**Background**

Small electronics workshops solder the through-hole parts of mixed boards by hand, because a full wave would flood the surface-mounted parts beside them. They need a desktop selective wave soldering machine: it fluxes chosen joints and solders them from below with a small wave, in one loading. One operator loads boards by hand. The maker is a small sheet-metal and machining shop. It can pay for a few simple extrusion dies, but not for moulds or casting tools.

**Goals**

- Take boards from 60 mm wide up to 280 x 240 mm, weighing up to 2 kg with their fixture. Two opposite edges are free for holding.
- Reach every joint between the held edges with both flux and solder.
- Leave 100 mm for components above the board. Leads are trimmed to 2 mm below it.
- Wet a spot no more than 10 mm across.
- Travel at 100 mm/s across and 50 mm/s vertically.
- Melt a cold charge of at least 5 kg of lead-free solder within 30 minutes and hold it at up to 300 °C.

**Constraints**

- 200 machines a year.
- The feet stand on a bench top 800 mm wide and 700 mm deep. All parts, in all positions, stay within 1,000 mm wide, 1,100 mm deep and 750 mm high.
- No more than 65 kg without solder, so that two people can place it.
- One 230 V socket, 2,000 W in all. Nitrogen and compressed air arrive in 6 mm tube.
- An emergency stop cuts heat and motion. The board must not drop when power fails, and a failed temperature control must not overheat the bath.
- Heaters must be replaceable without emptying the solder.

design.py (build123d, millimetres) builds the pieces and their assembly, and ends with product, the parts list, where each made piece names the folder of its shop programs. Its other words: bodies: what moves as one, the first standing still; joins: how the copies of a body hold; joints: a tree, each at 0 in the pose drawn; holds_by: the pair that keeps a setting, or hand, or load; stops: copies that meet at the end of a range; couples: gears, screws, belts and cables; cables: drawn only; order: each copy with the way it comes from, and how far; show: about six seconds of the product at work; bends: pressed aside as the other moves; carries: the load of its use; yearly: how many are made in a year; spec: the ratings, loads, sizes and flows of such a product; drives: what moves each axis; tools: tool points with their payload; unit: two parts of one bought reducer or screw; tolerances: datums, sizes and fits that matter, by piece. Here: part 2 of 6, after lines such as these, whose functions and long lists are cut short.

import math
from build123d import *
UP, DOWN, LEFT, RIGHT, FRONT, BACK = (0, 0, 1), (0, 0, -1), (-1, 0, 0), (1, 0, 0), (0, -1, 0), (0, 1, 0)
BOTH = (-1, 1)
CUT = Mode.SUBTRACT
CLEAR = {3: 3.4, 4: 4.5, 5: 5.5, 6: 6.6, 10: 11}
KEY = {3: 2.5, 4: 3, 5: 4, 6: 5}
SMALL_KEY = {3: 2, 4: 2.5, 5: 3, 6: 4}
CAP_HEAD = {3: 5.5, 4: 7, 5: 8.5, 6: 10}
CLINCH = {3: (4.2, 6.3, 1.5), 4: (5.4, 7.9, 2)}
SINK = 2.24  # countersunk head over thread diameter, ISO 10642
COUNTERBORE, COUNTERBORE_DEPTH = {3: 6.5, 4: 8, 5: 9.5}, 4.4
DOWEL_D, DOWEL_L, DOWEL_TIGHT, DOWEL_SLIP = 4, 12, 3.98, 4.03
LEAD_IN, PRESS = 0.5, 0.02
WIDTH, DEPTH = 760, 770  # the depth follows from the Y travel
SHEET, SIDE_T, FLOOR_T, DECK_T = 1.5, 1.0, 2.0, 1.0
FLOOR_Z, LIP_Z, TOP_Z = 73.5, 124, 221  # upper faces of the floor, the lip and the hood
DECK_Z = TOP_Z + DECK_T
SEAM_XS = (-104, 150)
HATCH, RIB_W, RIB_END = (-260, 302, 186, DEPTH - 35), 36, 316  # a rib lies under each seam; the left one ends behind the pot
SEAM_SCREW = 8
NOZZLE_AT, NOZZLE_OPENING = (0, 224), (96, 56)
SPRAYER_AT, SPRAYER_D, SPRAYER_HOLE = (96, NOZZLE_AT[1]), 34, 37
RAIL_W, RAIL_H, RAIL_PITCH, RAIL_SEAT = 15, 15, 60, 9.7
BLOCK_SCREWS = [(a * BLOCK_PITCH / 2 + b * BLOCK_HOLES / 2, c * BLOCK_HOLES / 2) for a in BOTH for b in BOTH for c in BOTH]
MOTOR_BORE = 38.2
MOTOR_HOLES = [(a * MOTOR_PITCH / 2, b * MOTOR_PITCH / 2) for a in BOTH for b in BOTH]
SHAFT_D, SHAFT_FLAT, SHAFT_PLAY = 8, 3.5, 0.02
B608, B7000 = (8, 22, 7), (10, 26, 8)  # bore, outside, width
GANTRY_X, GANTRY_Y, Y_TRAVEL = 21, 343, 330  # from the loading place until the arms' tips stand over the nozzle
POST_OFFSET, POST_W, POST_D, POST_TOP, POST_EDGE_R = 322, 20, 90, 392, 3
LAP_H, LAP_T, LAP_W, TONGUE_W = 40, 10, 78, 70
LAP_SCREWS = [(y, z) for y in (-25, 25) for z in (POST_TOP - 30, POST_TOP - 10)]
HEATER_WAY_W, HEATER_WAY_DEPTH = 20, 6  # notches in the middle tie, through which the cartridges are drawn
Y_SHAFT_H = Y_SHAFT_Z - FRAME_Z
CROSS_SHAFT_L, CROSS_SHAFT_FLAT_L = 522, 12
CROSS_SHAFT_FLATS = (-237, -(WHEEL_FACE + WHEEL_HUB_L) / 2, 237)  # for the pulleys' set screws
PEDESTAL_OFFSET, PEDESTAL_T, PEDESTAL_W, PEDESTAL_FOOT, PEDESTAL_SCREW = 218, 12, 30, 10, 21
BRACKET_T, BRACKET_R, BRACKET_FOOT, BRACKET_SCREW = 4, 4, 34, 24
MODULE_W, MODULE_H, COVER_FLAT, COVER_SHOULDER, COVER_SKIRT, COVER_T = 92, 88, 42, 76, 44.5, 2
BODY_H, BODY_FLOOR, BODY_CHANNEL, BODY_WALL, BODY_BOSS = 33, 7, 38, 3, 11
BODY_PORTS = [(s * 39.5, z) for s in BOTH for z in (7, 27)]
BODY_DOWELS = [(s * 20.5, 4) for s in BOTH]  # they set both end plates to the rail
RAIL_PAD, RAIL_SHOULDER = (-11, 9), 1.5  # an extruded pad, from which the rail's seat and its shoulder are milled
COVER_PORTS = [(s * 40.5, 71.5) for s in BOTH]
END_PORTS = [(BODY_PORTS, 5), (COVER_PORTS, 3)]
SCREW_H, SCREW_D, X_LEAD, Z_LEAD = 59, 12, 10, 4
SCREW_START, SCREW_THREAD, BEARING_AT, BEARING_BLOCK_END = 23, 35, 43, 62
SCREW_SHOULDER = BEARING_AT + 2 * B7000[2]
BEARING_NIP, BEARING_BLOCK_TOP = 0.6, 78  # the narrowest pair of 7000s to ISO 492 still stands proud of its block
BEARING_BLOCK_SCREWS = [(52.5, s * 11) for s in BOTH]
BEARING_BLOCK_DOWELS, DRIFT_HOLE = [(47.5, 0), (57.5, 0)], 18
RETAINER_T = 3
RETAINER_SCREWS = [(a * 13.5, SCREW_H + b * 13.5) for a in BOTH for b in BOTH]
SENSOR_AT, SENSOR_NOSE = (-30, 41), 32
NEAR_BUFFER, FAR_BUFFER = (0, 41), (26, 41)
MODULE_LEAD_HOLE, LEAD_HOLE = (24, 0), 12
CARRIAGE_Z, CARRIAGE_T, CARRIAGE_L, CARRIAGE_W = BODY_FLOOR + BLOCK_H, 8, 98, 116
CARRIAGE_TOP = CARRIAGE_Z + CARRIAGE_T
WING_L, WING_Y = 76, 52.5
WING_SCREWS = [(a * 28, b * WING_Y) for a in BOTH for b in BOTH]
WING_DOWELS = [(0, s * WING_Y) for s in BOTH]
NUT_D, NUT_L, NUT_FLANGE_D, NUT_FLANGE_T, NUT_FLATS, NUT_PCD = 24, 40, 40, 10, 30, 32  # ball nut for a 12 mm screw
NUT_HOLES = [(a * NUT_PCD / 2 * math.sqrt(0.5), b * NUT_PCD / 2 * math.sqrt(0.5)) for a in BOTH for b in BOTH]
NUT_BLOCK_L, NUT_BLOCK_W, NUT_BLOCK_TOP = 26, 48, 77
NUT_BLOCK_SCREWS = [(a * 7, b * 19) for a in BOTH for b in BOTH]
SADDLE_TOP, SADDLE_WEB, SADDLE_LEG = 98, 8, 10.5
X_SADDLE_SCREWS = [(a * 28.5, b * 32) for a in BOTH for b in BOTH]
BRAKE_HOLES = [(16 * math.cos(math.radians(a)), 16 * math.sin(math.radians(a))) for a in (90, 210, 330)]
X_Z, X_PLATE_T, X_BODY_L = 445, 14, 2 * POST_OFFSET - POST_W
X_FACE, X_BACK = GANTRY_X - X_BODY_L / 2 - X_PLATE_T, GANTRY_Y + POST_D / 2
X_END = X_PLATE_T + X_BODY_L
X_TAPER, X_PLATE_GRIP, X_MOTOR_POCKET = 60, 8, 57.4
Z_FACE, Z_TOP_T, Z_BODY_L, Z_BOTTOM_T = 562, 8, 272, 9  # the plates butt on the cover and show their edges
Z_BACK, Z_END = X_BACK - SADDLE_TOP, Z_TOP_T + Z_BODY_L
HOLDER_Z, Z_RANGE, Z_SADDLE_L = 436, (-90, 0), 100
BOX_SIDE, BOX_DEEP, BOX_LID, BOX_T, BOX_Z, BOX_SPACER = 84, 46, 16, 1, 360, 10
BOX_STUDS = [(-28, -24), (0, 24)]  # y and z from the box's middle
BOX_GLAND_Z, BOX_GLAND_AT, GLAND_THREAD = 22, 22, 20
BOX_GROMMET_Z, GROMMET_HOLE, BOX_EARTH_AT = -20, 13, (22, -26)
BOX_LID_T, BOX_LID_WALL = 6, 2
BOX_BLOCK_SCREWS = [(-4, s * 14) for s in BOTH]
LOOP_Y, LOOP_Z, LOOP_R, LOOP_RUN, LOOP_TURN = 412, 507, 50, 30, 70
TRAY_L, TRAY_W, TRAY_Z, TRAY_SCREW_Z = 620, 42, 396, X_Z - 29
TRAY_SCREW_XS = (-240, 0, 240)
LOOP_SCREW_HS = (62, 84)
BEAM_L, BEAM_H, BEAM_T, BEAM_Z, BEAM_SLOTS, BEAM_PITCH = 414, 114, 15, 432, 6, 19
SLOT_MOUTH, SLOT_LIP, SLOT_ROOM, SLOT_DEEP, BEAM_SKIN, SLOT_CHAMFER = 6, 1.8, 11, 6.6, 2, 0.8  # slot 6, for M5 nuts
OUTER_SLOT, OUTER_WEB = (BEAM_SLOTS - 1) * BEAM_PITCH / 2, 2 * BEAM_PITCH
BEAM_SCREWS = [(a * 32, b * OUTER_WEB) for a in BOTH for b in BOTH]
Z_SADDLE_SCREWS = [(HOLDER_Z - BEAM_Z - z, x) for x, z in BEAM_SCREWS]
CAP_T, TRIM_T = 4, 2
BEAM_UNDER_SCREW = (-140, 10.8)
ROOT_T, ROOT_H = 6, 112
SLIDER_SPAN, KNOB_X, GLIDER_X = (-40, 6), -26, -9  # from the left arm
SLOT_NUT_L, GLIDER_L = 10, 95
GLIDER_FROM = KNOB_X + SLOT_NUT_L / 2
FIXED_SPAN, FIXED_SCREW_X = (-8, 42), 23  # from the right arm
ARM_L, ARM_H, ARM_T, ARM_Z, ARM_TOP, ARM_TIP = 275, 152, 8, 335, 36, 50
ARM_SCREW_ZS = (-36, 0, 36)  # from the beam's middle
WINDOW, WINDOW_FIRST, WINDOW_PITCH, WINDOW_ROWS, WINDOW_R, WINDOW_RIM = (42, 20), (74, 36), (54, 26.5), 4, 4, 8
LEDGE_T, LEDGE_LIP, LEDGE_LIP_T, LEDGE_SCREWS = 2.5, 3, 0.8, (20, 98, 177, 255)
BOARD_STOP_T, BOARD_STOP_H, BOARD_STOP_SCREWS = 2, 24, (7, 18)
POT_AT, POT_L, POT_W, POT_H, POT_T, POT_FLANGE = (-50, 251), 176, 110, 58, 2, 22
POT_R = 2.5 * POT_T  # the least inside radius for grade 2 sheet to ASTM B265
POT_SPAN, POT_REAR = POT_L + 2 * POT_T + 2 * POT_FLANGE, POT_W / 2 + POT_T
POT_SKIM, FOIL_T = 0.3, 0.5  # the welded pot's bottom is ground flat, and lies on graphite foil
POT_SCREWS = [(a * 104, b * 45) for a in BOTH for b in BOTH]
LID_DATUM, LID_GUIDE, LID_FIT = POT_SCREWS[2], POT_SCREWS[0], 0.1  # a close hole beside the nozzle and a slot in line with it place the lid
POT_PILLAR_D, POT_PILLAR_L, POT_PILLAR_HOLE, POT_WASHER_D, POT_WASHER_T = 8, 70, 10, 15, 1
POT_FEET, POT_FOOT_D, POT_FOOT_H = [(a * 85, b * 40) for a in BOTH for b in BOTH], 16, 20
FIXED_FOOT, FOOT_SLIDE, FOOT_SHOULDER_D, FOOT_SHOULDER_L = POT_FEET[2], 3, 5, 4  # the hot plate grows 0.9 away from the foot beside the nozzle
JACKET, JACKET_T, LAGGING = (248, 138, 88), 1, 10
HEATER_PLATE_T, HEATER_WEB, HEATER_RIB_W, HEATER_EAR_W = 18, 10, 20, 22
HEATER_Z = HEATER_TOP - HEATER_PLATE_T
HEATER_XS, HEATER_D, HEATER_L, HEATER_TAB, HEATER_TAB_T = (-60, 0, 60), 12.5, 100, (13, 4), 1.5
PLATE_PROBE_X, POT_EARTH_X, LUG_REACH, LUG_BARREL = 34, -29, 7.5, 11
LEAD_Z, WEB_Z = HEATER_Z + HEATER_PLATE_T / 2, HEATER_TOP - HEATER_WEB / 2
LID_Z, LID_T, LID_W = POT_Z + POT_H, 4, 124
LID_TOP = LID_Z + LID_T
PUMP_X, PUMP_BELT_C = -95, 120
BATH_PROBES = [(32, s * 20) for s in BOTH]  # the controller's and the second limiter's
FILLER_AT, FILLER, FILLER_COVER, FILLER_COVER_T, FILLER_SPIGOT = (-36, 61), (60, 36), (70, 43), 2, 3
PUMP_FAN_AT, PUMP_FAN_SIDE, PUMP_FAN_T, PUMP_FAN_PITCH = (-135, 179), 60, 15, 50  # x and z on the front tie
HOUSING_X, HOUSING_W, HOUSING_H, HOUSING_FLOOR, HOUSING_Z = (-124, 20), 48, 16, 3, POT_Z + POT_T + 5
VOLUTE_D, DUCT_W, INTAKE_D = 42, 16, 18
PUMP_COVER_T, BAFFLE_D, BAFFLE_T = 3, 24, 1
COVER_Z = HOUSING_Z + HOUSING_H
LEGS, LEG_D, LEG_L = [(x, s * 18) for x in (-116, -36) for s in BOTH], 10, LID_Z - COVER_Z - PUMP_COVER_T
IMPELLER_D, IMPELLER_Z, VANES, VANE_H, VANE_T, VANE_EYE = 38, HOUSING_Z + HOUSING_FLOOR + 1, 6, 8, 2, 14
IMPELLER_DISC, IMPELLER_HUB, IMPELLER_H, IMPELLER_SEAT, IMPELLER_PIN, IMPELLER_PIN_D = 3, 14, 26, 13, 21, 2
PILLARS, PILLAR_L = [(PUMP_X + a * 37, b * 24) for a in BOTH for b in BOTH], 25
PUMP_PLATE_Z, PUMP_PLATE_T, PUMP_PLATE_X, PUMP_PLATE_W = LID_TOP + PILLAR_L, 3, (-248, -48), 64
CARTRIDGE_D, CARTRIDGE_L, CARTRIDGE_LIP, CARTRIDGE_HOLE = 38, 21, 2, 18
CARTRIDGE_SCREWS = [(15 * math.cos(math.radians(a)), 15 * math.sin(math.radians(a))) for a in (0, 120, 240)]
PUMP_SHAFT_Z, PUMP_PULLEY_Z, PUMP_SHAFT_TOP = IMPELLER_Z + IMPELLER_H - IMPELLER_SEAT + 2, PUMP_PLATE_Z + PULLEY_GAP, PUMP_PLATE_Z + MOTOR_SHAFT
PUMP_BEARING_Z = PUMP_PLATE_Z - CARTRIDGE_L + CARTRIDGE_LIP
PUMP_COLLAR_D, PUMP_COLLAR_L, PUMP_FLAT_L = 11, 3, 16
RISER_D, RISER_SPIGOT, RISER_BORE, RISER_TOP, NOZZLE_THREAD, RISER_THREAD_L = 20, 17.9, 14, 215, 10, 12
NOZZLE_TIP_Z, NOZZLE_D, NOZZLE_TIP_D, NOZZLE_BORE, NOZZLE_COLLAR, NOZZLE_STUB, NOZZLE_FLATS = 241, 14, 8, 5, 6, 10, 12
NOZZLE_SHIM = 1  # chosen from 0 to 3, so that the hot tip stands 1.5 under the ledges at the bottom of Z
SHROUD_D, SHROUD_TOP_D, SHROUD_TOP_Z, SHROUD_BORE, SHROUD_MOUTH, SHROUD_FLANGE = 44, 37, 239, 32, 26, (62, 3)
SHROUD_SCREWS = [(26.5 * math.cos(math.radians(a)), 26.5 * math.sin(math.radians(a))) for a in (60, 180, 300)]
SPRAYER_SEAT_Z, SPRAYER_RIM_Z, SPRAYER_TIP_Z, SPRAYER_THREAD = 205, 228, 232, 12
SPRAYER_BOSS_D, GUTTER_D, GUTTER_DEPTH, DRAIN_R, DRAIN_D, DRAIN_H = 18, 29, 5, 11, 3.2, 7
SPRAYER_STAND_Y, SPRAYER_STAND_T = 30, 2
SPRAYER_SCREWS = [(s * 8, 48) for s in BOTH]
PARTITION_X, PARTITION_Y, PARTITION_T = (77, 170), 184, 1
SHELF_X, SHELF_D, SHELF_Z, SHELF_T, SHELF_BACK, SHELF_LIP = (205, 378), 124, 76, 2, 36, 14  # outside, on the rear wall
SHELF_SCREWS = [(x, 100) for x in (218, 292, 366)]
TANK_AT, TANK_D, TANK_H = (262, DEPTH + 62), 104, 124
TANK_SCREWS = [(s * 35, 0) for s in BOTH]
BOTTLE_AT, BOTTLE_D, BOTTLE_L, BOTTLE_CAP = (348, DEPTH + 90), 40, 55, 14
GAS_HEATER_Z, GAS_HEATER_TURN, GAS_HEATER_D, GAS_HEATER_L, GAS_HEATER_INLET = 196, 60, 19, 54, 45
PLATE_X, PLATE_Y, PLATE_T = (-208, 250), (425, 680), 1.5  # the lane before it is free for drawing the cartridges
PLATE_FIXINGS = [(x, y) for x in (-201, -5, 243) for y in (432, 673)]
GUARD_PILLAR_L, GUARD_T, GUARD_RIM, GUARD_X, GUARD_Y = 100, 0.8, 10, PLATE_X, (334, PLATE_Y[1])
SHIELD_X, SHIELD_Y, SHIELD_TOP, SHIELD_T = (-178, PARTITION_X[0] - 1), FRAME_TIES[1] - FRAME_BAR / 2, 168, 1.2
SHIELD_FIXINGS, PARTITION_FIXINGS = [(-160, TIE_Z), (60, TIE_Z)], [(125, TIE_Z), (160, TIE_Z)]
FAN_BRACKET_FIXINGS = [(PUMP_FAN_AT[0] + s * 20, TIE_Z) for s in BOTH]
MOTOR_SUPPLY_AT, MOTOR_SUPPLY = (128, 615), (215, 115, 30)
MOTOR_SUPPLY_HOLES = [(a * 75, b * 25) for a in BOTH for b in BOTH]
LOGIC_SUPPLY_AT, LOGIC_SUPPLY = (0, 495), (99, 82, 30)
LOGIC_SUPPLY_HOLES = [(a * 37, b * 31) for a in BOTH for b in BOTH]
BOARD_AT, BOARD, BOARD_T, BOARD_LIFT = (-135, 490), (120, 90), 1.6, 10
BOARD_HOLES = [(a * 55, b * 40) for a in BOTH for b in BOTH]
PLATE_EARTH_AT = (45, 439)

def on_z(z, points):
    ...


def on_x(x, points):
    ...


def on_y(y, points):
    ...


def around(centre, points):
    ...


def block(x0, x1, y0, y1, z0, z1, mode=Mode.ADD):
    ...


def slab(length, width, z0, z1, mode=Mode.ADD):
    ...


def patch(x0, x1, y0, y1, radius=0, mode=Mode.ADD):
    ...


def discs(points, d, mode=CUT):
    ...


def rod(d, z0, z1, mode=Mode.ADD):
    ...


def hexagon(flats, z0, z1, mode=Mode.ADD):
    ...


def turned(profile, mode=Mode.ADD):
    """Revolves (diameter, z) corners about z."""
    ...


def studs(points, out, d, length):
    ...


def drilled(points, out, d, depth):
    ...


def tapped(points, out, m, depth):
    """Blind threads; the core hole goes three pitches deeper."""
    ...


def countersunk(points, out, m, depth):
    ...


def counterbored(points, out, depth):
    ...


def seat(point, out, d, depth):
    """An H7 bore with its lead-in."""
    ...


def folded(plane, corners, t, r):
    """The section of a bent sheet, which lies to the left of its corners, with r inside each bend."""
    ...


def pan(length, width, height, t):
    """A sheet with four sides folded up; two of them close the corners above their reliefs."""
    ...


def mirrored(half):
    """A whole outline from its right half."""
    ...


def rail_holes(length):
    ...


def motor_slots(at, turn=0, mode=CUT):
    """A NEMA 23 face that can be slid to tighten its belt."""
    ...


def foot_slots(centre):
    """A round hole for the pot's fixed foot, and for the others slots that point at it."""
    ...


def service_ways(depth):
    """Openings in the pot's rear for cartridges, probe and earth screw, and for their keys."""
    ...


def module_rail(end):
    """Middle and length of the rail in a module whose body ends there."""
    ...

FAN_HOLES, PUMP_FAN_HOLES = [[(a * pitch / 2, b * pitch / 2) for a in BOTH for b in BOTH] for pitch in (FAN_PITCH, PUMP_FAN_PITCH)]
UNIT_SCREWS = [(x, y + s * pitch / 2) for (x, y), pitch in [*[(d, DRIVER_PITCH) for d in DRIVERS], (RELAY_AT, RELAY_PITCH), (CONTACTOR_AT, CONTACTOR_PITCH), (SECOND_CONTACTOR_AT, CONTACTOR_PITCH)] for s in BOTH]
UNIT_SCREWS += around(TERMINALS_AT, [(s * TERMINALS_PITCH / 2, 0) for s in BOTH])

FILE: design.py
def make_shaft_pedestal():
    with BuildPart() as pedestal:
        with BuildSketch(Plane.YZ) as outline:
            patch(-PEDESTAL_SCREW - 6, PEDESTAL_SCREW + 6, 0, PEDESTAL_FOOT)
            patch(1 - PEDESTAL_W / 2, PEDESTAL_W / 2 - 1, 0, Y_SHAFT_H + PEDESTAL_W / 2)
            fillet([v for v in outline.vertices() if abs(v.X) < PEDESTAL_W / 2], 3.2)
        extrude(amount=PEDESTAL_T)
        seat((PEDESTAL_T, 0, Y_SHAFT_H), RIGHT, B608[1] - PRESS, B608[2])
        drilled([(0, 0, Y_SHAFT_H)], LEFT, 19, PEDESTAL_T)
        drilled([(PEDESTAL_T / 2, s * PEDESTAL_SCREW, 0) for s in BOTH], DOWN, CLEAR[4], PEDESTAL_FOOT)
    return pedestal.part


def make_cross_shaft():
    with BuildPart() as shaft:
        rod(SHAFT_D - SHAFT_PLAY, -CROSS_SHAFT_L / 2, CROSS_SHAFT_L / 2)
        chamfer(shaft.edges().filter_by(GeomType.CIRCLE), LEAD_IN)
        for z in CROSS_SHAFT_FLATS:
            block(SHAFT_FLAT, SHAFT_D, -SHAFT_D, SHAFT_D, z - CROSS_SHAFT_FLAT_L / 2, z + CROSS_SHAFT_FLAT_L / 2, CUT)
    return shaft.part


# ---------------------------------------------------------------- X and Z modules

EDGE = MODULE_W / 2
BODY_SIDE = [(EDGE, 0), (EDGE, BODY_H), (BODY_CHANNEL / 2, BODY_H), (BODY_CHANNEL / 2, BODY_FLOOR)]
BODY_PAD = [(RAIL_PAD[1], BODY_FLOOR), (RAIL_PAD[1], BODY_FLOOR + RAIL_SHOULDER), (RAIL_PAD[0], BODY_FLOOR + RAIL_SHOULDER), (RAIL_PAD[0], BODY_FLOOR)]
BODY_OUTLINE = BODY_SIDE + BODY_PAD + mirrored(BODY_SIDE)[len(BODY_SIDE):]
RAIL_SHOULDER_FROM = BEARING_BLOCK_END + 2
BODY_CHAMBER = [(BODY_CHANNEL / 2 + BODY_WALL, BODY_FLOOR), (EDGE - BODY_BOSS, BODY_FLOOR), (EDGE - BODY_BOSS, BODY_BOSS + 1), (EDGE - BODY_WALL, BODY_BOSS + 1),
                (EDGE - BODY_WALL, BODY_H - BODY_BOSS), (EDGE - BODY_BOSS, BODY_H - BODY_BOSS), (EDGE - BODY_BOSS, BODY_H - BODY_WALL), (BODY_CHANNEL / 2 + BODY_WALL, BODY_H - BODY_WALL)]
BODY_CHAMBERS = [[(s * y, z) for y, z in BODY_CHAMBER][::s] for s in BOTH]
FACETS = [(EDGE, COVER_SHOULDER), (COVER_FLAT / 2, MODULE_H)]
COVER_OUTLINE = mirrored([(COVER_FLAT / 2 - 0.5, MODULE_H - COVER_T), (EDGE - 9.5, COVER_SHOULDER + 2.3), (EDGE - 9.5, COVER_SHOULDER - 8.5),
                          (EDGE - COVER_T, COVER_SHOULDER - 8.5), (EDGE - COVER_T, COVER_SKIRT), (EDGE, COVER_SKIRT), *FACETS])
SADDLE_INNER = CARRIAGE_W / 2 - SADDLE_LEG
SADDLE_OUTLINE = mirrored([(SADDLE_INNER - 6, SADDLE_TOP - SADDLE_WEB), (SADDLE_INNER, SADDLE_TOP - SADDLE_WEB - 6), (SADDLE_INNER, CARRIAGE_TOP),
                           (CARRIAGE_W / 2, CARRIAGE_TOP), (CARRIAGE_W / 2, SADDLE_TOP)])


def module_body(start, end, mounts, mount_thread):
    """An extruded channel between two closed chambers; the rail lies on a milled seat, against a shoulder."""
    middle, length = module_rail(end)
    with BuildPart() as body:
        with BuildSketch(Plane.YZ.offset(start)):
            Polygon(*BODY_OUTLINE, align=None)
            for chamber in BODY_CHAMBERS:
                Polygon(*chamber, align=None, mode=CUT)
        extrude(amount=end - start)
        block(start, end, -RAIL_W / 2, RAIL_PAD[1], BODY_FLOOR, BODY_H, CUT)
        block(start, RAIL_SHOULDER_FROM, *RAIL_PAD, BODY_FLOOR, BODY_H, CUT)
        for x, out in ((start, LEFT), (end, RIGHT)):
            tapped(on_x(x, BODY_PORTS), out, 5, 14)
            drilled(on_x(x, BODY_DOWELS), out, DOWEL_TIGHT, DOWEL_L / 2 + 2)
        drilled(on_z(0, BEARING_BLOCK_DOWELS), DOWN, DOWEL_SLIP, BODY_FLOOR)
        drilled([(middle + x, 0, 0) for x in rail_holes(length)], DOWN, 4, BODY_FLOOR)
        countersunk(on_z(0, BEARING_BLOCK_SCREWS), DOWN, 5, BODY_FLOOR)
        drilled(on_z(0, [MODULE_LEAD_HOLE]), DOWN, LEAD_HOLE, BODY_FLOOR)
        drilled(on_z(0, mounts), DOWN, mount_thread, BODY_FLOOR)
    return body.part


def make_x_body():
    return module_body(X_PLATE_T, X_END, [(GANTRY_X + x - X_FACE, TRAY_SCREW_Z - X_Z) for x in TRAY_SCREW_XS], 4)


def make_z_body():
    return module_body(Z_TOP_T, Z_END, [(Z_FACE - X_Z - y, x) for x, y in X_SADDLE_SCREWS], 5)


def module_cover(start, end):
    with BuildPart() as cover:
        with BuildSketch(Plane.YZ.offset(start)):
            Polygon(*COVER_OUTLINE, align=None)
        extrude(amount=end - start)
        tapped(on_x(start, COVER_PORTS), LEFT, 3, 10)
        tapped(on_x(end, COVER_PORTS), RIGHT, 3, 10)
    return cover.part


def make_x_cover():
    return module_cover(X_PLATE_T, X_END)


def make_z_cover():
    return module_cover(Z_TOP_T, Z_END)


def end_holes(side, t, dowel_depth):
    """What every end plate has. Its inner face lies on x = 0; the motor's plate lies to -x, the far one to +x."""
    drilled(on_x(0, BODY_DOWELS), (-side, 0, 0), DOWEL_SLIP, dowel_depth)
    if side < 0:
        seat((-t, 0, SCREW_H), LEFT, MOTOR_BORE, t)  # NEMA 23 face
        drilled(on_x(-t, around((0, SCREW_H), MOTOR_HOLES)), LEFT, 4, t)
    else:
        seat((0, 0, SCREW_H), LEFT, B608[1], min(B608[2] + 1.5, t - 1.5))  # the floating 608
        drilled([(0, 0, SCREW_H)], LEFT, DRIFT_HOLE, POST_W)  # a sleeve presses the inner ring home through it
        drilled(on_x(0, [FAR_BUFFER]), LEFT, 4, POST_W)


def x_plate(side):
    """It closes the X module, and its tongue laps the post."""
    shoulder = POST_TOP - X_Z
    profile = [(0, shoulder), (POST_W, shoulder), (POST_W, -X_TAPER / 2), (X_PLATE_T, X_TAPER / 2), (X_PLATE_T, EDGE), (0, EDGE)]
    with BuildPart() as plate:
        with BuildSketch():
            Polygon(*[(side * x, y) for x, y in profile][::side], align=None)
        extrude(amount=POST_D)
        block(0, side * LAP_T, shoulder - LAP_H + 1, shoulder, (POST_D - TONGUE_W) / 2, (POST_D + TONGUE_W) / 2)
        fillet([edge for edge in plate.edges().filter_by(Axis.X) if edge.center().Y > 0 or 1 < edge.center().Z < POST_D - 1], 3.2)
        if side < 0:
            with BuildSketch(Plane.YZ.offset(-X_PLATE_T)):
                patch(-X_MOTOR_POCKET / 2, EDGE, SCREW_H - X_MOTOR_POCKET / 2, SCREW_H + X_MOTOR_POCKET / 2, 3.5)
            extrude(amount=X_PLATE_T - POST_W, mode=CUT)
        end_holes(side, X_PLATE_T, DOWEL_L / 2 + 2)
        for ports, m in END_PORTS:
            drilled(on_x(0, ports), (-side, 0, 0), CLEAR[m], X_PLATE_GRIP)
            drilled(on_x(side * POST_W, ports), (side, 0, 0), COUNTERBORE[m], POST_W - X_PLATE_GRIP)
        drilled([(0, z - X_Z, POST_D / 2 + y) for y, z in LAP_SCREWS], (-side, 0, 0), 5, LAP_T)
    return plate.part


def make_x_motor_plate():
    return x_plate(-1)


def make_x_end_plate():
    return x_plate(1)


def z_plate(side, t):
    with BuildPart() as plate:
        with BuildSketch(Plane.YZ) as outline:
            Polygon(*mirrored([(EDGE, 0), *FACETS]), align=None)
            fillet(outline.vertices(), 1)
        extrude(amount=side * t)
        end_holes(side, t, t)
        for ports, m in END_PORTS:
            countersunk(on_x(side * t, ports), (side, 0, 0), m, t)
        if side > 0:
            drilled(on_x(0, around((0, SCREW_H), BRAKE_HOLES)), LEFT, 3, t)
    return plate.part


def make_z_motor_plate():
    return z_plate(-1, Z_TOP_T)


def make_z_end_plate():
    return z_plate(1, Z_BOTTOM_T)


def make_bearing_block():
    """It stands in the body's channel and holds the pair of 7000 bearings, which stand proud for the retainer to nip"""
    face, half = BEARING_AT + BEARING_NIP, BODY_CHANNEL / 2 - 0.3
    with BuildPart() as housing:
        block(face, BEARING_BLOCK_END, -half, half, BODY_FLOOR, BEARING_BLOCK_TOP)
        seat((face, 0, SCREW_H), LEFT, B7000[1], SCREW_SHOULDER - face)
        drilled([(BEARING_BLOCK_END, 0, SCREW_H)], RIGHT, 21, BEARING_BLOCK_END - SCREW_SHOULDER)
        tapped(on_x(face, RETAINER_SCREWS), LEFT, 3, 9)
        tapped(on_x(BEARING_BLOCK_END, [NEAR_BUFFER]), RIGHT, 4, 8)
        tapped(on_z(BODY_FLOOR, BEARING_BLOCK_SCREWS), DOWN, 5, 11)
        drilled(on_z(BODY_FLOOR, BEARING_BLOCK_DOWELS), DOWN, DOWEL_TIGHT, DOWEL_L / 2 + 2)
    return housing.part


def make_bearing_retainer():
    """It clamps the outer rings; its ear holds the home sensor"""
    half = BODY_CHANNEL / 2 - 0.3
    with BuildPart() as retainer:
        with BuildSketch(Plane.YZ) as outline:
            patch(-half, half, BODY_H + 1, BEARING_BLOCK_TOP)
            patch(SENSOR_AT[0] - 9, 0, BODY_H + 1, SENSOR_AT[1] + 9)
            fillet(outline.vertices(), 2)
            discs([(0, SCREW_H)], 22)
            discs(RETAINER_SCREWS, CLEAR[3])
            discs([SENSOR_AT], 8.3)
        extrude(amount=-RETAINER_T)
    return retainer.part


def make_module_carriage():
    """It lies on two blocks, and its wings leave the module through the side slots"""
    with BuildPart() as carriage:
        with BuildSketch() as outline:
            Rectangle(CARRIAGE_L, MODULE_W - 12)
            Rectangle(WING_L, CARRIAGE_W)
            fillet(outline.vertices(), 3.5)
        extrude(amount=CARRIAGE_T)
        counterbored(on_z(CARRIAGE_T, BLOCK_SCREWS), UP, CARRIAGE_T)
        countersunk(on_z(0, NUT_BLOCK_SCREWS), DOWN, 4, CARRIAGE_T)
        drilled(on_z(0, WING_SCREWS), DOWN, CLEAR[5], CARRIAGE_T)
        drilled(on_z(0, WING_DOWELS), DOWN, DOWEL_SLIP, CARRIAGE_T)
    return carriage.part


def make_nut_block():
    height = SCREW_H - CARRIAGE_TOP
    with BuildPart() as housing:
        slab(NUT_BLOCK_L, NUT_BLOCK_W, 0, NUT_BLOCK_TOP - CARRIAGE_TOP)
        seat((NUT_BLOCK_L / 2, 0, height), RIGHT, NUT_D + 0.5, NUT_BLOCK_L)
        tapped(on_x(NUT_BLOCK_L / 2, around((0, height), NUT_HOLES)), RIGHT, 4, 9)
        tapped(on_z(0, NUT_BLOCK_SCREWS), DOWN, 4, 10)
    return housing.part


def saddle(length, screws, m, loop_screws=()):
    """An extruded bridge from the carriage's wings over the cover."""
    with BuildPart() as bridge:
        with BuildSketch(Plane.YZ):
            Polygon(*SADDLE_OUTLINE, align=None)
        extrude(amount=length / 2, both=True)
        tapped(on_z(CARRIAGE_TOP, WING_SCREWS), DOWN, 5, 11)
        drilled(on_z(CARRIAGE_TOP, WING_DOWELS), DOWN, DOWEL_TIGHT, DOWEL_L / 2 + 2)
        countersunk(on_z(SADDLE_TOP - SADDLE_WEB, screws), DOWN, m, SADDLE_WEB)
        if loop_screws:
            tapped([(length / 2, WING_Y, z) for z in loop_screws], RIGHT, 4, 9)
    return bridge.part


def make_x_saddle():
    return saddle(WING_L, X_SADDLE_SCREWS, 5, LOOP_SCREW_HS)


def make_z_saddle():
    return saddle(Z_SADDLE_L, Z_SADDLE_SCREWS, 4)


# ---------------------------------------------------------------- cable ways

def make_junction_box():
    """Its floor faces the post: x points up, y to the rear."""
    with BuildPart() as box:
        pan(BOX_SIDE, BOX_SIDE, BOX_DEEP, BOX_T)
        drilled([(z, y, 0) for y, z in BOX_STUDS], DOWN, CLEAR[5], BOX_T)
        drilled(on_z(0, BOX_BLOCK_SCREWS), DOWN, CLEAR[3], BOX_T)
        drilled(on_z(0, [BOX_EARTH_AT]), DOWN, 4, BOX_T)
        drilled([(BOX_GROMMET_Z, BOX_SIDE / 2, BOX_GLAND_AT)], BACK, GROMMET_HOLE, BOX_T)
        drilled([(BOX_GLAND_Z, BOX_SIDE / 2, BOX_GLAND_AT)], BACK, GLAND_THREAD + 0.5, BOX_T)
        drilled([(-BOX_SIDE / 2, 0, BOX_GLAND_AT)], LEFT, GLAND_THREAD + 0.5, BOX_T)
    return box.part


def make_junction_box_lid():
    with BuildPart() as lid:
        with BuildSketch():
            RectangleRounded(BOX_SIDE, BOX_SIDE, 1.5)
        extrude(amount=BOX_LID - 0.5)
        with BuildSketch(Plane.XY.offset(BOX_LID_T)):
            RectangleRounded(BOX_SIDE - 2 * BOX_LID_WALL, BOX_SIDE - 2 * BOX_LID_WALL, 7.5)
        extrude(amount=BOX_LID, mode=CUT)
        countersunk([(z, -y, 0) for y, z in BOX_STUDS], DOWN, 5, BOX_LID_T)
    return lid.part


def make_box_spacer():
    with BuildPart() as spacer:
        with BuildSketch():
            RectangleRounded(BOX_SIDE, BOX_SIDE - 4, 3)
            discs([(z, y) for y, z in BOX_STUDS] + BOX_BLOCK_SCREWS, 8)
        extrude(amount=-BOX_SPACER)
    return spacer.part


def make_cable_tray():
    with BuildPart() as tray:
        extrude(folded(Plane.YZ, [(0, 30), (0, 0), (TRAY_W, 0), (TRAY_W, 14)], SHEET, SHEET), TRAY_L / 2, both=True)
        drilled([(x, 0, TRAY_SCREW_Z - TRAY_Z) for x in TRAY_SCREW_XS], FRONT, CLEAR[4], SHEET)
    return tray.part


def make_conduit_bracket():
    """It reaches from the X saddle back over the module and holds the conduit's moving end"""
    low = X_Z + EDGE + 1.5
    with BuildPart() as bracket:
        with BuildSketch(Plane.YZ) as outline:
            patch(Z_BACK + 6, LOOP_Y, low, low + 14)
            patch(LOOP_Y - 18, LOOP_Y + 18, low, 2 * LOOP_Z - low)
            fillet(outline.vertices(), 3)
            discs([(X_BACK - h, X_Z + WING_Y) for h in LOOP_SCREW_HS], CLEAR[4])
            discs([(LOOP_Y, LOOP_Z)], GLAND_THREAD + 0.5)
        extrude(amount=BRACKET_T)
    return bracket.part


# ---------------------------------------------------------------- board holder

SLOT_ZS = [k * BEAM_PITCH - OUTER_SLOT for k in range(BEAM_SLOTS)]
T_SLOT = [(0, SLOT_MOUTH / 2 + SLOT_CHAMFER), (SLOT_CHAMFER, SLOT_MOUTH / 2), (SLOT_LIP, SLOT_MOUTH / 2), (SLOT_LIP, SLOT_ROOM / 2), (SLOT_DEEP, SLOT_ROOM / 2)]
T_SLOT += [(y, -z) for y, z in reversed(T_SLOT)]
BEAM_OUTLINE = [(0, -BEAM_H / 2), (BEAM_T, -BEAM_H / 2), (BEAM_T, BEAM_H / 2), (0, BEAM_H / 2), *[(y, at + z) for at in reversed(SLOT_ZS) for y, z in T_SLOT]]
BEAM_VOIDS = [[(SLOT_DEEP + BEAM_SKIN, z - SLOT_ROOM / 2), (BEAM_T - BEAM_SKIN, z - SLOT_ROOM / 2), (BEAM_T - BEAM_SKIN, z + SLOT_ROOM / 2), (SLOT_DEEP + BEAM_SKIN, z + SLOT_ROOM / 2)] for z in SLOT_ZS]


def make_slotted_beam():
    with BuildPart() as beam:
        with BuildSketch(Plane.YZ):
            Polygon(*BEAM_OUTLINE, align=None)
            for void in BEAM_VOIDS:
                Polygon(*void, align=None, mode=CUT)
        extrude(amount=BEAM_L / 2, both=True)
        tapped(on_y(BEAM_T, BEAM_SCREWS), BACK, 4, 10)
        drilled(on_z(-BEAM_H / 2, [BEAM_UNDER_SCREW]), DOWN, 3, BEAM_H / 2 - OUTER_SLOT)
        for s in BOTH:
            tapped([(s * BEAM_L / 2, BEAM_T / 2, k * OUTER_WEB) for k in BOTH], (s, 0, 0), 3, 8)
    return beam.part


def make_beam_cap():
    with BuildPart() as cap:
        with BuildSketch(Plane.YZ):
            RectangleRounded(BEAM_T, BEAM_H, 1)
        extrude(amount=CAP_T)
        countersunk([(CAP_T, 0, s * OUTER_WEB) for s in BOTH], RIGHT, 3, CAP_T)
    return cap.part


def make_beam_trim():
    with BuildPart() as trim:
        with BuildSketch():
            RectangleRounded(BEAM_L + 2 * CAP_T, BEAM_T, 1)
        extrude(amount=TRIM_T)
    return trim.part


def root_plate(span, holes):
    """It lies on the beam's face (y = 0) and carries an arm at x = 0."""
    with BuildPart() as plate:
        with BuildSketch(Plane.XZ):
            patch(*span, -ROOT_H / 2, ROOT_H / 2, 2)
            for x, m in holes:
                discs([(x, s * OUTER_SLOT) for s in BOTH], CLEAR[m])
        extrude(amount=ROOT_T)
        countersunk([(0, 0, z) for z in ARM_SCREW_ZS], BACK, 4, ROOT_T)
    return plate.part


def make_slider_plate():
    return root_plate(SLIDER_SPAN, [(KNOB_X, 5), (GLIDER_X, 4)])


def make_fixed_plate():
    return root_plate(FIXED_SPAN, [(FIXED_SCREW_X, 5)])

def make_slot_glider():
    """A long PTFE-coated bar inside the slot, which keeps the arm from cocking; its screw stands at x = 0"""
    start, bottom, neck = GLIDER_FROM - GLIDER_X, 0.3 - SLOT_DEEP, (SLOT_MOUTH - 0.3) / 2
    with BuildPart() as glider:
        with BuildSketch(Plane.XY.offset(bottom)):
            patch(start, start + GLIDER_L, (1 - SLOT_ROOM) / 2, (SLOT_ROOM - 1) / 2, 1.5)
        extrude(amount=SLOT_DEEP - SLOT_LIP - 0.6)
        block(start, SLIDER_SPAN[1] - GLIDER_X, -neck, neck, bottom, 0)
        rod(4, bottom, 0, CUT)
    return glider.part


def make_board_arm():
    """A gusset with ten windows; x runs from its root to its tip, y up."""
    fall = math.atan2(ARM_H - ARM_TIP, ARM_L - ARM_TOP)
    rim = WINDOW_RIM / math.cos(fall)
    with BuildSketch() as windows:
        with Locations(*[(WINDOW_FIRST[0] + k * WINDOW_PITCH[0], WINDOW_FIRST[1] + row * WINDOW_PITCH[1]) for row in range(WINDOW_ROWS) for k in range(WINDOW_ROWS - row)]):
            Rectangle(*WINDOW)
        split(bisect_by=Plane((ARM_TOP, ARM_H - rim, 0), z_dir=(-math.sin(fall), -math.cos(fall), 0)))
        offset(amount=-WINDOW_R, kind=Kind.INTERSECTION)
        offset(amount=WINDOW_R)
    with BuildPart() as arm:
        with BuildSketch() as outline:
            Polygon((0, 0), (ARM_L, 0), (ARM_L, ARM_TIP), (ARM_TOP, ARM_H), (0, ARM_H), align=None)
            fillet([v for v in outline.vertices() if v.X > 0 and v.Y > 0], 10)
            add(windows.sketch, mode=CUT)
        extrude(amount=ARM_T / 2, both=True)
        tapped([(0, BEAM_Z - ARM_Z + z, 0) for z in ARM_SCREW_ZS], LEFT, 4, 12)
        tapped([(x, 0, 0) for x in LEDGE_SCREWS], FRONT, 3, 10)
        tapped([(0, y, 0) for y in BOARD_STOP_SCREWS], LEFT, 3, 6)
    return arm.part


def make_board_stop():
    """Behind each arm's root; the board is pushed against its inner edge"""
    with BuildPart() as stop:
        with BuildSketch(Plane.XZ):
            patch(-ARM_T / 2, ARM_T / 2 + LEDGE_LIP - 0.5, 0.5 - LEDGE_T, BOARD_STOP_H, 0.5)
            discs([(0, z) for z in BOARD_STOP_SCREWS], CLEAR[3])
        extrude(amount=BOARD_STOP_T / 2, both=True)
    return stop.part


def make_board_ledge():
    """A strip under the arm, whose thin lip carries the board's free edge and passes over the nozzle."""
    with BuildPart() as ledge:
        with BuildSketch():
            patch(-ARM_T / 2, ARM_T / 2 + LEDGE_LIP, -ARM_L / 2, ARM_L / 2, 1)
        extrude(amount=-LEDGE_T)
        block(ARM_T / 2, ARM_T, -ARM_L / 2, ARM_L / 2, LEDGE_LIP_T - LEDGE_T, 0, CUT)
        countersunk([(0, y - ARM_L / 2, -LEDGE_T) for y in LEDGE_SCREWS], DOWN, 3, LEDGE_T)
    return ledge.part


# ---------------------------------------------------------------- solder pot and pump but for the shroud

def make_pot_trough(ground=True):
    wall, top = POT_L / 2 + POT_T, POT_H - POT_T
    with BuildPart() as trough:
        line = [(-POT_SPAN / 2, top), (-wall, top), (-wall, -POT_SKIM), (wall, -POT_SKIM), (wall, top), (POT_SPAN / 2, top)]
        extrude(folded(Plane.XZ, line, POT_T, POT_R), POT_W / 2, both=True)
        drilled(on_z(POT_H, POT_SCREWS), UP, POT_PILLAR_HOLE, POT_T)
        if ground:
            slab(POT_SPAN, POT_W, -POT_SKIM, 0, CUT)
    return trough.part


def make_pot_wall():
    """TIG welded to the trough under argon."""
    with BuildPart() as wall:
        with BuildSketch(Plane.XZ) as outline:
            patch(-POT_L / 2 - POT_T, POT_L / 2 + POT_T, -POT_SKIM, POT_H)
            fillet(outline.vertices().group_by(Axis.Y)[0], POT_R + POT_T)
            patch(-POT_L, POT_L, -POT_T, 0, mode=CUT)
        extrude(amount=POT_T / 2, both=True)
    return wall.part


def make_heater_plate():
    """A steel plate with a rib round each cartridge and an ear for each pillar; all that is serviced sits on its rear face."""
    web, half = WEB_Z - HEATER_Z, POT_L / 2 + POT_T
    with BuildPart() as plate:
        with BuildSketch(Plane.XY.offset(HEATER_PLATE_T)):
            RectangleRounded(POT_SPAN, 2 * POT_REAR, 2)
            for s in BOTH:
                patch(s * half, s * POT_SPAN, HEATER_EAR_W - POT_REAR, POT_REAR - HEATER_EAR_W, 7.5, CUT)
        extrude(amount=-HEATER_WEB)
        with Locations(*[(x, 0) for x in HEATER_XS]):
            slab(HEATER_RIB_W, 2 * POT_REAR, 0, HEATER_PLATE_T)
        drilled([(x, POT_REAR, HEATER_PLATE_T / 2) for x in HEATER_XS], BACK, HEATER_D, 2 * POT_REAR)
        tapped([(x + HEATER_TAB[0], POT_REAR, web) for x in HEATER_XS], BACK, 4, 10)
        tapped([(POT_EARTH_X, POT_REAR, web)], BACK, 4, 10)  # protective earth
        tapped([(PLATE_PROBE_X, POT_REAR, web)], BACK, 6, 14)
        drilled(on_z(HEATER_PLATE_T, POT_SCREWS), UP, 5, HEATER_WEB)
        drilled(on_z(HEATER_PLATE_T, POT_FEET), UP, 4, HEATER_WEB)
    return plate.part


def make_pot_jacket():
    with BuildPart() as jacket:
        pan(*JACKET, JACKET_T)
        with BuildSketch():
            foot_slots((0, 0))
        extrude(amount=JACKET_T, mode=CUT)
        service_ways(JACKET_T)
    return jacket.part


POT_MIDDLE = (POT_AT[0] - NOZZLE_AT[0], POT_AT[1] - NOZZLE_AT[1])


def make_pot_lid():
    """The pump hangs from it; its origin lies on the nozzle's axis."""
    with BuildPart() as lid:
        with BuildSketch():
            with Locations(POT_MIDDLE):
                RectangleRounded(POT_SPAN, LID_W, 4)
            discs(around(POT_MIDDLE, [at for at in POT_SCREWS if at not in (LID_DATUM, LID_GUIDE)]), POT_PILLAR_HOLE)
            discs(around(POT_MIDDLE, [LID_DATUM]), POT_PILLAR_D + LID_FIT)
            with Locations(*around(POT_MIDDLE, [LID_GUIDE])):
                SlotOverall(POT_PILLAR_HOLE, POT_PILLAR_D + 2 * LID_FIT, mode=CUT)
            with Locations(FILLER_AT):  # solder goes in and dross comes out here
                RectangleRounded(*FILLER, 6, mode=CUT)
            discs([(0, 0)], SHROUD_BORE)  # the solder runs back round the riser, and nitrogen comes down to the bath
            discs([(PUMP_X, 0)], SHAFT_D + 2)
            discs(LEGS, CLEAR[4])
            discs([*PILLARS, *BATH_PROBES], 4)
            discs(SHROUD_SCREWS, 3)
        extrude(amount=LID_T)
    return lid.part


def make_filler_cover():
    """Its spigot drops into the filler, and it is lifted by its knob."""
    with BuildPart() as cover:
        with BuildSketch():
            RectangleRounded(*FILLER_COVER, 4)
        extrude(amount=FILLER_COVER_T)
        with BuildSketch():
            RectangleRounded(FILLER[0] - 1, FILLER[1] - 1, 6)
        extrude(amount=-FILLER_SPIGOT)
        rod(4, -FILLER_SPIGOT, FILLER_COVER_T, CUT)
    return cover.part


def make_pump_housing():
    """Solder enters under the impeller and leaves along the duct to the baffle."""
    with BuildPart() as housing:
        with BuildSketch():
            patch(*HOUSING_X, -HOUSING_W / 2, HOUSING_W / 2, 5)
            discs(LEGS, CLEAR[4])
            discs([(PUMP_X, 0)], INTAKE_D)
        extrude(amount=HOUSING_H)
        with BuildSketch(Plane.XY.offset(HOUSING_H)):
            discs([(PUMP_X, 0)], VOLUTE_D, Mode.ADD)
            with Locations((PUMP_X / 2, 0)):
                SlotCenterToCenter(-PUMP_X, DUCT_W)
        extrude(amount=HOUSING_FLOOR - HOUSING_H, mode=CUT)
        drilled([(0, 0, HOUSING_H)], UP, BAFFLE_D + 0.3, BAFFLE_T + 0.1)
    return housing.part


def make_pump_cover():
    with BuildPart() as cover:
        with BuildSketch():
            patch(*HOUSING_X, -HOUSING_W / 2, HOUSING_W / 2, 5)
            discs(LEGS, CLEAR[4])
            discs([(PUMP_X, 0)], IMPELLER_HUB + 2.5)
            discs([(0, 0)], RISER_SPIGOT + 0.3)
        extrude(amount=PUMP_COVER_T)
    return cover.part


def make_baffle():
    with BuildPart() as baffle:
        with BuildSketch():
            Circle(BAFFLE_D / 2)
            Circle(1.6, mode=CUT)
            with PolarLocations(5, 6):
                Circle(1.6, mode=CUT)
        extrude(amount=BAFFLE_T)
    return baffle.part


def make_pump_leg():
    with BuildPart() as leg:
        rod(LEG_D, 0, LEG_L)
        chamfer(leg.edges().filter_by(GeomType.CIRCLE), LEAD_IN)
        tapped([(0, 0, 0)], DOWN, 4, 9)
        tapped([(0, 0, LEG_L)], UP, 4, 9)
    return leg.part


IMPELLER_PROFILE = [(IMPELLER_D, VANE_H), (IMPELLER_D, VANE_H + IMPELLER_DISC), (IMPELLER_HUB, VANE_H + IMPELLER_DISC),
                    (IMPELLER_HUB, IMPELLER_H - LEAD_IN), (IMPELLER_HUB - 2 * LEAD_IN, IMPELLER_H)]


def make_impeller():
    with BuildPart() as impeller:
        turned([(0, VANE_H), *IMPELLER_PROFILE, (0, IMPELLER_H)])
        with BuildSketch(), PolarLocations((IMPELLER_D - 1 + VANE_EYE) / 4, VANES):
            SlotOverall((IMPELLER_D - 1 - VANE_EYE) / 2, VANE_T)
        extrude(amount=VANE_H)
        drilled([(0, 0, IMPELLER_H)], UP, SHAFT_D, IMPELLER_SEAT)
        drilled([(0, -IMPELLER_HUB / 2, IMPELLER_PIN)], FRONT, IMPELLER_PIN_D - PRESS, IMPELLER_HUB)
    return impeller.part


PUMP_SHAFT_L, PUMP_SHOULDER, PUMP_SHAFT_D = PUMP_SHAFT_TOP - PUMP_SHAFT_Z, PUMP_BEARING_Z - PUMP_SHAFT_Z, SHAFT_D - SHAFT_PLAY
PUMP_SHAFT_PROFILE = [(PUMP_SHAFT_D - 1, 0), (PUMP_SHAFT_D, LEAD_IN), (PUMP_SHAFT_D, PUMP_SHOULDER - PUMP_COLLAR_L), (PUMP_COLLAR_D, PUMP_SHOULDER - PUMP_COLLAR_L),
                      (PUMP_COLLAR_D, PUMP_SHOULDER), (PUMP_SHAFT_D, PUMP_SHOULDER), (PUMP_SHAFT_D, PUMP_SHAFT_L - LEAD_IN), (PUMP_SHAFT_D - 1, PUMP_SHAFT_L)]


def make_pump_shaft():
    with BuildPart() as shaft:
        turned([(0, 0), *PUMP_SHAFT_PROFILE, (0, PUMP_SHAFT_L)])
        block(SHAFT_FLAT, SHAFT_D, -SHAFT_D, SHAFT_D, PUMP_SHAFT_L - PUMP_FLAT_L, PUMP_SHAFT_L, CUT)
        drilled([(0, -SHAFT_D / 2, IMPELLER_Z + IMPELLER_PIN - PUMP_SHAFT_Z)], FRONT, IMPELLER_PIN_D, SHAFT_D)
    return shaft.part


def make_pump_bearing_housing():
    with BuildPart() as housing:
        rod(CARTRIDGE_D, -CARTRIDGE_L, 0)
        chamfer(housing.edges().filter_by(GeomType.CIRCLE).sort_by(Axis.Z)[-1], LEAD_IN)
        seat((0, 0, 0), UP, B608[1], CARTRIDGE_L - CARTRIDGE_LIP)
        rod(CARTRIDGE_HOLE, -CARTRIDGE_L, 0, CUT)
        tapped(on_z(0, CARTRIDGE_SCREWS), UP, 3, 9)
    return housing.part


def make_pump_plate():
    """It carries bearings and motor above the heat; the motor's slots tighten the belt."""
    with BuildPart() as plate:
        with BuildSketch():
            patch(*PUMP_PLATE_X, -PUMP_PLATE_W / 2, PUMP_PLATE_W / 2, 4)
            discs([(PUMP_X, 0)], 19)
            discs(around((PUMP_X, 0), CARTRIDGE_SCREWS), CLEAR[3])
            discs(PILLARS, CLEAR[4])
            discs(around(POT_MIDDLE, POT_SCREWS[:1]), POT_WASHER_D + 2)  # the way to a lid screw
            motor_slots((PUMP_X - PUMP_BELT_C, 0))
        extrude(amount=PUMP_PLATE_T)
    return plate.part


RISER_L = RISER_TOP - COVER_Z
RISER_PROFILE = [(RISER_SPIGOT, 0), (RISER_SPIGOT, PUMP_COVER_T), (RISER_D, PUMP_COVER_T), (RISER_D, RISER_L - 5), (NOZZLE_D + 1, RISER_L)]


def make_riser():
    with BuildPart() as riser:
        turned([(RISER_BORE, 0), *RISER_PROFILE, (NOZZLE_THREAD, RISER_L), (NOZZLE_THREAD, RISER_L - RISER_THREAD_L), (RISER_BORE, RISER_L - RISER_THREAD_L)])
    return riser.part


NOZZLE_L = NOZZLE_TIP_Z - RISER_TOP - NOZZLE_SHIM
NOZZLE_RELIEF = (7.8, 2.5)
NOZZLE_PROFILE = [(NOZZLE_D, 0), (NOZZLE_D, NOZZLE_COLLAR), (NOZZLE_TIP_D, NOZZLE_L - 6), (NOZZLE_TIP_D, NOZZLE_L - LEAD_IN), (NOZZLE_TIP_D - 1, NOZZLE_L)]


def make_solder_nozzle():
    """Tinned iron, so that the wave wets it and falls evenly all round."""
    neck, wide = NOZZLE_RELIEF
    with BuildPart() as nozzle:
        turned([(NOZZLE_BORE, -NOZZLE_STUB), (NOZZLE_THREAD - 2, -NOZZLE_STUB), (NOZZLE_THREAD, 1 - NOZZLE_STUB), (NOZZLE_THREAD, -wide), (neck, -wide), (neck, 0),
                *NOZZLE_PROFILE, (NOZZLE_BORE, NOZZLE_L)])
        with BuildSketch():  # for a box spanner, through the shroud's mouth
            Circle(NOZZLE_D)
            RegularPolygon(NOZZLE_FLATS / 2, 6, major_radius=False, mode=CUT)
        extrude(amount=NOZZLE_L, mode=CUT)
    return nozzle.part


SHROUD_L, SHROUD_LIP = SHROUD_TOP_Z - LID_TOP, 3
SHROUD_PROFILE = [(SHROUD_FLANGE[0], 0), SHROUD_FLANGE, (SHROUD_D, SHROUD_FLANGE[1]), (SHROUD_D, DECK_Z - LID_TOP), (SHROUD_TOP_D + 2, SHROUD_L - 1.5), (SHROUD_TOP_D - 1, SHROUD_L)]
GAS_HEATER = Rot(0, 0, GAS_HEATER_TURN) * Plane((SHROUD_D / 2, 0, GAS_HEATER_Z - LID_TOP), x_dir=FRONT, z_dir=RIGHT).location  # on the shroud


def make_nozzle_shroud():
    with BuildPart() as shroud:
        turned([(SHROUD_BORE, 0), *SHROUD_PROFILE, (SHROUD_MOUTH, SHROUD_L), (SHROUD_MOUTH, SHROUD_L - SHROUD_LIP), (SHROUD_BORE, SHROUD_L - SHROUD_LIP)])
        drilled(on_z(0, SHROUD_SCREWS), DOWN, CLEAR[3], SHROUD_FLANGE[1])
        with Locations(GAS_HEATER):  # hot nitrogen enters here, and keeps riser and nozzle above the melting point
            rod(10, -SHROUD_D / 4, 0, CUT)
    return shroud.part


# ---------------------------------------------------------------- flux sprayer and electrics

SPRAYER_RIM, SPRAYER_L, SPRAYER_BORE = SPRAYER_RIM_Z - SPRAYER_SEAT_Z, SPRAYER_TIP_Z - SPRAYER_SEAT_Z, 4.5
SPRAYER_PROFILE = [(SPRAYER_D, 0), (SPRAYER_D, SPRAYER_RIM - 1.5), (SPRAYER_D - 3, SPRAYER_RIM), (SPRAYER_BOSS_D, SPRAYER_RIM), (SPRAYER_BOSS_D, SPRAYER_RIM + 2), (8, SPRAYER_L)]


def make_sprayer_cap():
    """It screws on the jet valve's nose and clamps it to the stand. Its gutter catches the flux that falls back, and drains to the side."""
    with BuildPart() as cap:
        turned([(SPRAYER_THREAD, 0), *SPRAYER_PROFILE, (SPRAYER_BORE, SPRAYER_L), (SPRAYER_BORE, 15), (SPRAYER_THREAD - 1, 15), (SPRAYER_THREAD - 1, 12), (SPRAYER_THREAD, 12)])
        turned([(SPRAYER_BOSS_D, SPRAYER_RIM - GUTTER_DEPTH), (GUTTER_D, SPRAYER_RIM - GUTTER_DEPTH), (GUTTER_D, SPRAYER_RIM), (SPRAYER_BOSS_D, SPRAYER_RIM)], CUT)
        drilled([(DRAIN_R, 0, SPRAYER_RIM)], UP, DRAIN_D, SPRAYER_RIM - DRAIN_H)
        tapped([(SPRAYER_D / 2, 0, DRAIN_H)], RIGHT, 5, 4)
    return cap.part


def make_sprayer_stand():
    top = SPRAYER_SEAT_Z - FLOOR_Z - SPRAYER_STAND_T
    with BuildPart() as stand:
        line = [(-18, top), (SPRAYER_STAND_Y, top), (SPRAYER_STAND_Y, 0), (2 * SPRAYER_STAND_Y, 0)]
        extrude(folded(Plane.YZ, line, SPRAYER_STAND_T, SPRAYER_STAND_T), SPRAYER_D / 2, both=True)
        drilled([(0, 0, top)], DOWN, SPRAYER_THREAD + 0.4, SPRAYER_STAND_T)
        drilled(on_z(0, SPRAYER_SCREWS), DOWN, CLINCH[4][0], SPRAYER_STAND_T)
    return stand.part


def make_electrical_plate():
    with BuildPart() as plate:
        with BuildSketch():
            patch(*PLATE_X, *PLATE_Y, 3)
            discs(PLATE_FIXINGS + around(MOTOR_SUPPLY_AT, MOTOR_SUPPLY_HOLES), CLEAR[4])
            discs(around(LOGIC_SUPPLY_AT, LOGIC_SUPPLY_HOLES), CLEAR[3])
            discs(UNIT_SCREWS, CLINCH[4][0])
            discs(around(BOARD_AT, BOARD_HOLES), CLINCH[3][0])
            discs([PLATE_EARTH_AT], 4)
        extrude(amount=PLATE_T)
    return plate.part


def make_heat_shield():
    """It parts the pot from the electrics, and its tongue props the hood's rib"""
    with BuildPart() as shield:
        with BuildSketch(Plane.XZ) as outline:
            patch(*SHIELD_X, FLOOR_Z + 2, SHIELD_TOP)
            patch(SEAM_XS[0] - RIB_W / 2 + 2, SEAM_XS[0] + RIB_W / 2 - 2, SHIELD_TOP, TOP_Z - SHEET)
            patch(SEAM_XS[0] - SEAM_SCREW - 5, SEAM_XS[0] + SEAM_SCREW + 5, TOP_Z - 7, TOP_Z, mode=CUT)  # round the deck's nuts
            patch(POT_AT[0] + HEATER_XS[0] - HEATER_WAY_W / 2, POT_AT[0] + HEATER_XS[-1] + HEATER_TAB[0] + HEATER_WAY_W / 2, LEAD_Z - 9, WEB_Z + 9, mode=CUT)
            fillet(outline.vertices(), 1)
            discs(SHIELD_FIXINGS, CLEAR[5])
        extrude(amount=SHIELD_T)
    return shield.part


def make_flux_partition():
    """It walls the jet valve off from the pot and from the electrics, and props the hood's right rib"""
    with BuildPart() as partition:
        line = [(PARTITION_X[1], SHIELD_Y), (PARTITION_X[0], SHIELD_Y), (PARTITION_X[0], PARTITION_Y)]
        extrude(folded(Plane.XY.offset(FLOOR_Z + 1), line, PARTITION_T, PARTITION_T), TOP_Z - SHEET - FLOOR_Z - 1, dir=UP)
        drilled(on_y(SHIELD_Y, PARTITION_FIXINGS), BACK, CLEAR[5], PARTITION_T)
    return partition.part


def make_tank_shelf():
    """It carries flux tank and drain bottle outside the cabinet"""
    under = SHELF_Z - SHELF_T
    with BuildPart() as shelf:
        line = [(DEPTH, under + SHELF_BACK), (DEPTH, under), (DEPTH + SHELF_D, under), (DEPTH + SHELF_D, under + SHELF_LIP)]
        extrude(folded(Plane.YZ.offset(SHELF_X[0]), line, SHELF_T, SHELF_T), SHELF_X[1] - SHELF_X[0], dir=RIGHT)
        drilled(on_y(DEPTH, SHELF_SCREWS), FRONT, CLEAR[4], SHELF_T)
        drilled(on_z(under, around(TANK_AT, TANK_SCREWS)), DOWN, CLEAR[4], SHELF_T)
        drilled(on_z(under, [BOTTLE_AT]), DOWN, BOTTLE_D + 1, SHELF_T)
    return shelf.part


def make_fan_bracket():
    x, z = PUMP_FAN_AT
    with BuildPart() as bracket:
        with BuildSketch(Plane.XZ):
            patch(x - PUMP_FAN_SIDE / 2 - 2, x + PUMP_FAN_SIDE / 2 + 2, FLOOR_Z + 2, z + PUMP_FAN_SIDE / 2, 3)
            discs([PUMP_FAN_AT], PUMP_FAN_SIDE - 5)
            discs(around(PUMP_FAN_AT, PUMP_FAN_HOLES) + FAN_BRACKET_FIXINGS, CLEAR[4])
        extrude(amount=FLOOR_T)
    return bracket.part


def make_wiring_guard():
    """It roofs the terminals, and keeps the wiring out of the cross member's way"""
    with BuildPart() as guard:
        line = [(GUARD_X[0], -GUARD_RIM), (GUARD_X[0], 0), (GUARD_X[1], 0), (GUARD_X[1], -GUARD_RIM)]
        extrude(folded(Plane.XZ.offset(-GUARD_Y[0]), line, GUARD_T, GUARD_T), GUARD_Y[1] - GUARD_Y[0], dir=BACK)
        drilled(on_z(0, PLATE_FIXINGS), DOWN, CLEAR[5], GUARD_T)
    return guard.part


def make_control_board():
    with BuildPart() as board:
        with BuildSketch():
            Rectangle(*BOARD)
            discs(BOARD_HOLES, 3.2)
        extrude(amount=BOARD_T)
    return board.part


# ---------------------------------------------------------------- standard parts

def make_screw(standard, m, length):
    with BuildPart() as screw:
        rod(m, -length, 0)
        if standard == "ISO4762":
            rod(CAP_HEAD[m], 0, m)
            hexagon(KEY[m], 0.45 * m, m, CUT)
        elif standard == "ISO7380":
            turned([(0, 0), (1.9 * m, 0), (1.9 * m, 0.1 * m), (1.5 * m, 0.38 * m), (0.85 * m, 0.55 * m), (0, 0.55 * m)])
            hexagon(SMALL_KEY[m], 0.2 * m, m, CUT)
        elif standard == "ISO10642":
            turned([(0, (1 - SINK) * m / 2), (m, (1 - SINK) * m / 2), (SINK * m, 0), (0, 0)])
            hexagon(SMALL_KEY[m], -0.45 * m, 0, CUT)
        else:
            hexagon(m / 2, -0.4 * m, 0, CUT)
    return screw.part


def make_shoulder_screw():
    with BuildPart() as screw:
        turned([(0, -FOOT_SHOULDER_L - 6), (4, -FOOT_SHOULDER_L - 6), (4, -FOOT_SHOULDER_L), (FOOT_SHOULDER_D, -FOOT_SHOULDER_L), (FOOT_SHOULDER_D, 0), (9, 0), (9, 4), (0, 4)])
        hexagon(KEY[4], 1.5, 4, CUT)
    return screw.part


def make_pot_earth_lug():
    with BuildPart() as lug:
        rod(8, 0, 1)
        block(0, LUG_REACH, -2.2, 2.2, 0, 1)
        rod(4.3, 0, 1, CUT)
        studs([(LUG_REACH, 0, 0)], UP, 4.6, LUG_BARREL)
        drilled([(LUG_REACH, 0, LUG_BARREL)], UP, 3.1, 7)
    return lug.part


def make_nut(bore, flats, height):
    with BuildPart() as nut:
        hexagon(flats, 0, height)
        rod(bore, 0, height, CUT)
    return nut.part


def make_lock_nut():
    with BuildPart() as nut:
        hexagon(8, 0, 4.7)
        rod(7.2, 4.7, 6.2)
        rod(5, 0, 6.2, CUT)
    return nut.part


def make_weld_stud():
    with BuildPart() as stud:
        rod(5.5, 0, 1)
        rod(4, 1, 12)
    return stud.part


def make_ring(bore, d, length):
    """Pins, studs, sleeves, washers and standoffs."""
    with BuildPart() as ring:
        rod(d, 0, length)
        if bore:
            rod(bore, 0, length, CUT)
    return ring.part


def make_clinch_nut(m):
    shank, d, height = CLINCH[m]
    with BuildPart() as nut:
        turned([(m, -0.9), (shank, -0.9), (shank, 0), (d, 0), (d, height), (m, height)])
    return nut.part


def make_inner_ring(bore, d, width):
    return make_ring(bore, bore + 0.32 * (d - bore), width)


def make_outer_ring(bore, d, width):
    """With its balls and sunk shields."""
    shield, ring = bore + 0.32 * (d - bore) + 0.1, d - 0.25 * (d - bore)
    with BuildPart() as outer:
        turned([(shield, 0.3), (ring, 0.3), (ring, 0), (d, 0), (d, width), (ring, width), (ring, width - 0.3), (shield, width - 0.3)])
    return outer.part


# ---------------------------------------------------------------- bought drive parts

def rail_section(play):
    w, n, h = RAIL_W / 2 + play, RAIL_W / 2 - 2 + play, RAIL_H
    with BuildSketch(Plane.YZ) as section:
        Polygon(*mirrored([(w, 0), (w, 0.45 * h), (n, 0.58 * h), (n, 0.68 * h), (w, 0.8 * h), (w, h + play)]), align=None)
    return section.sketch
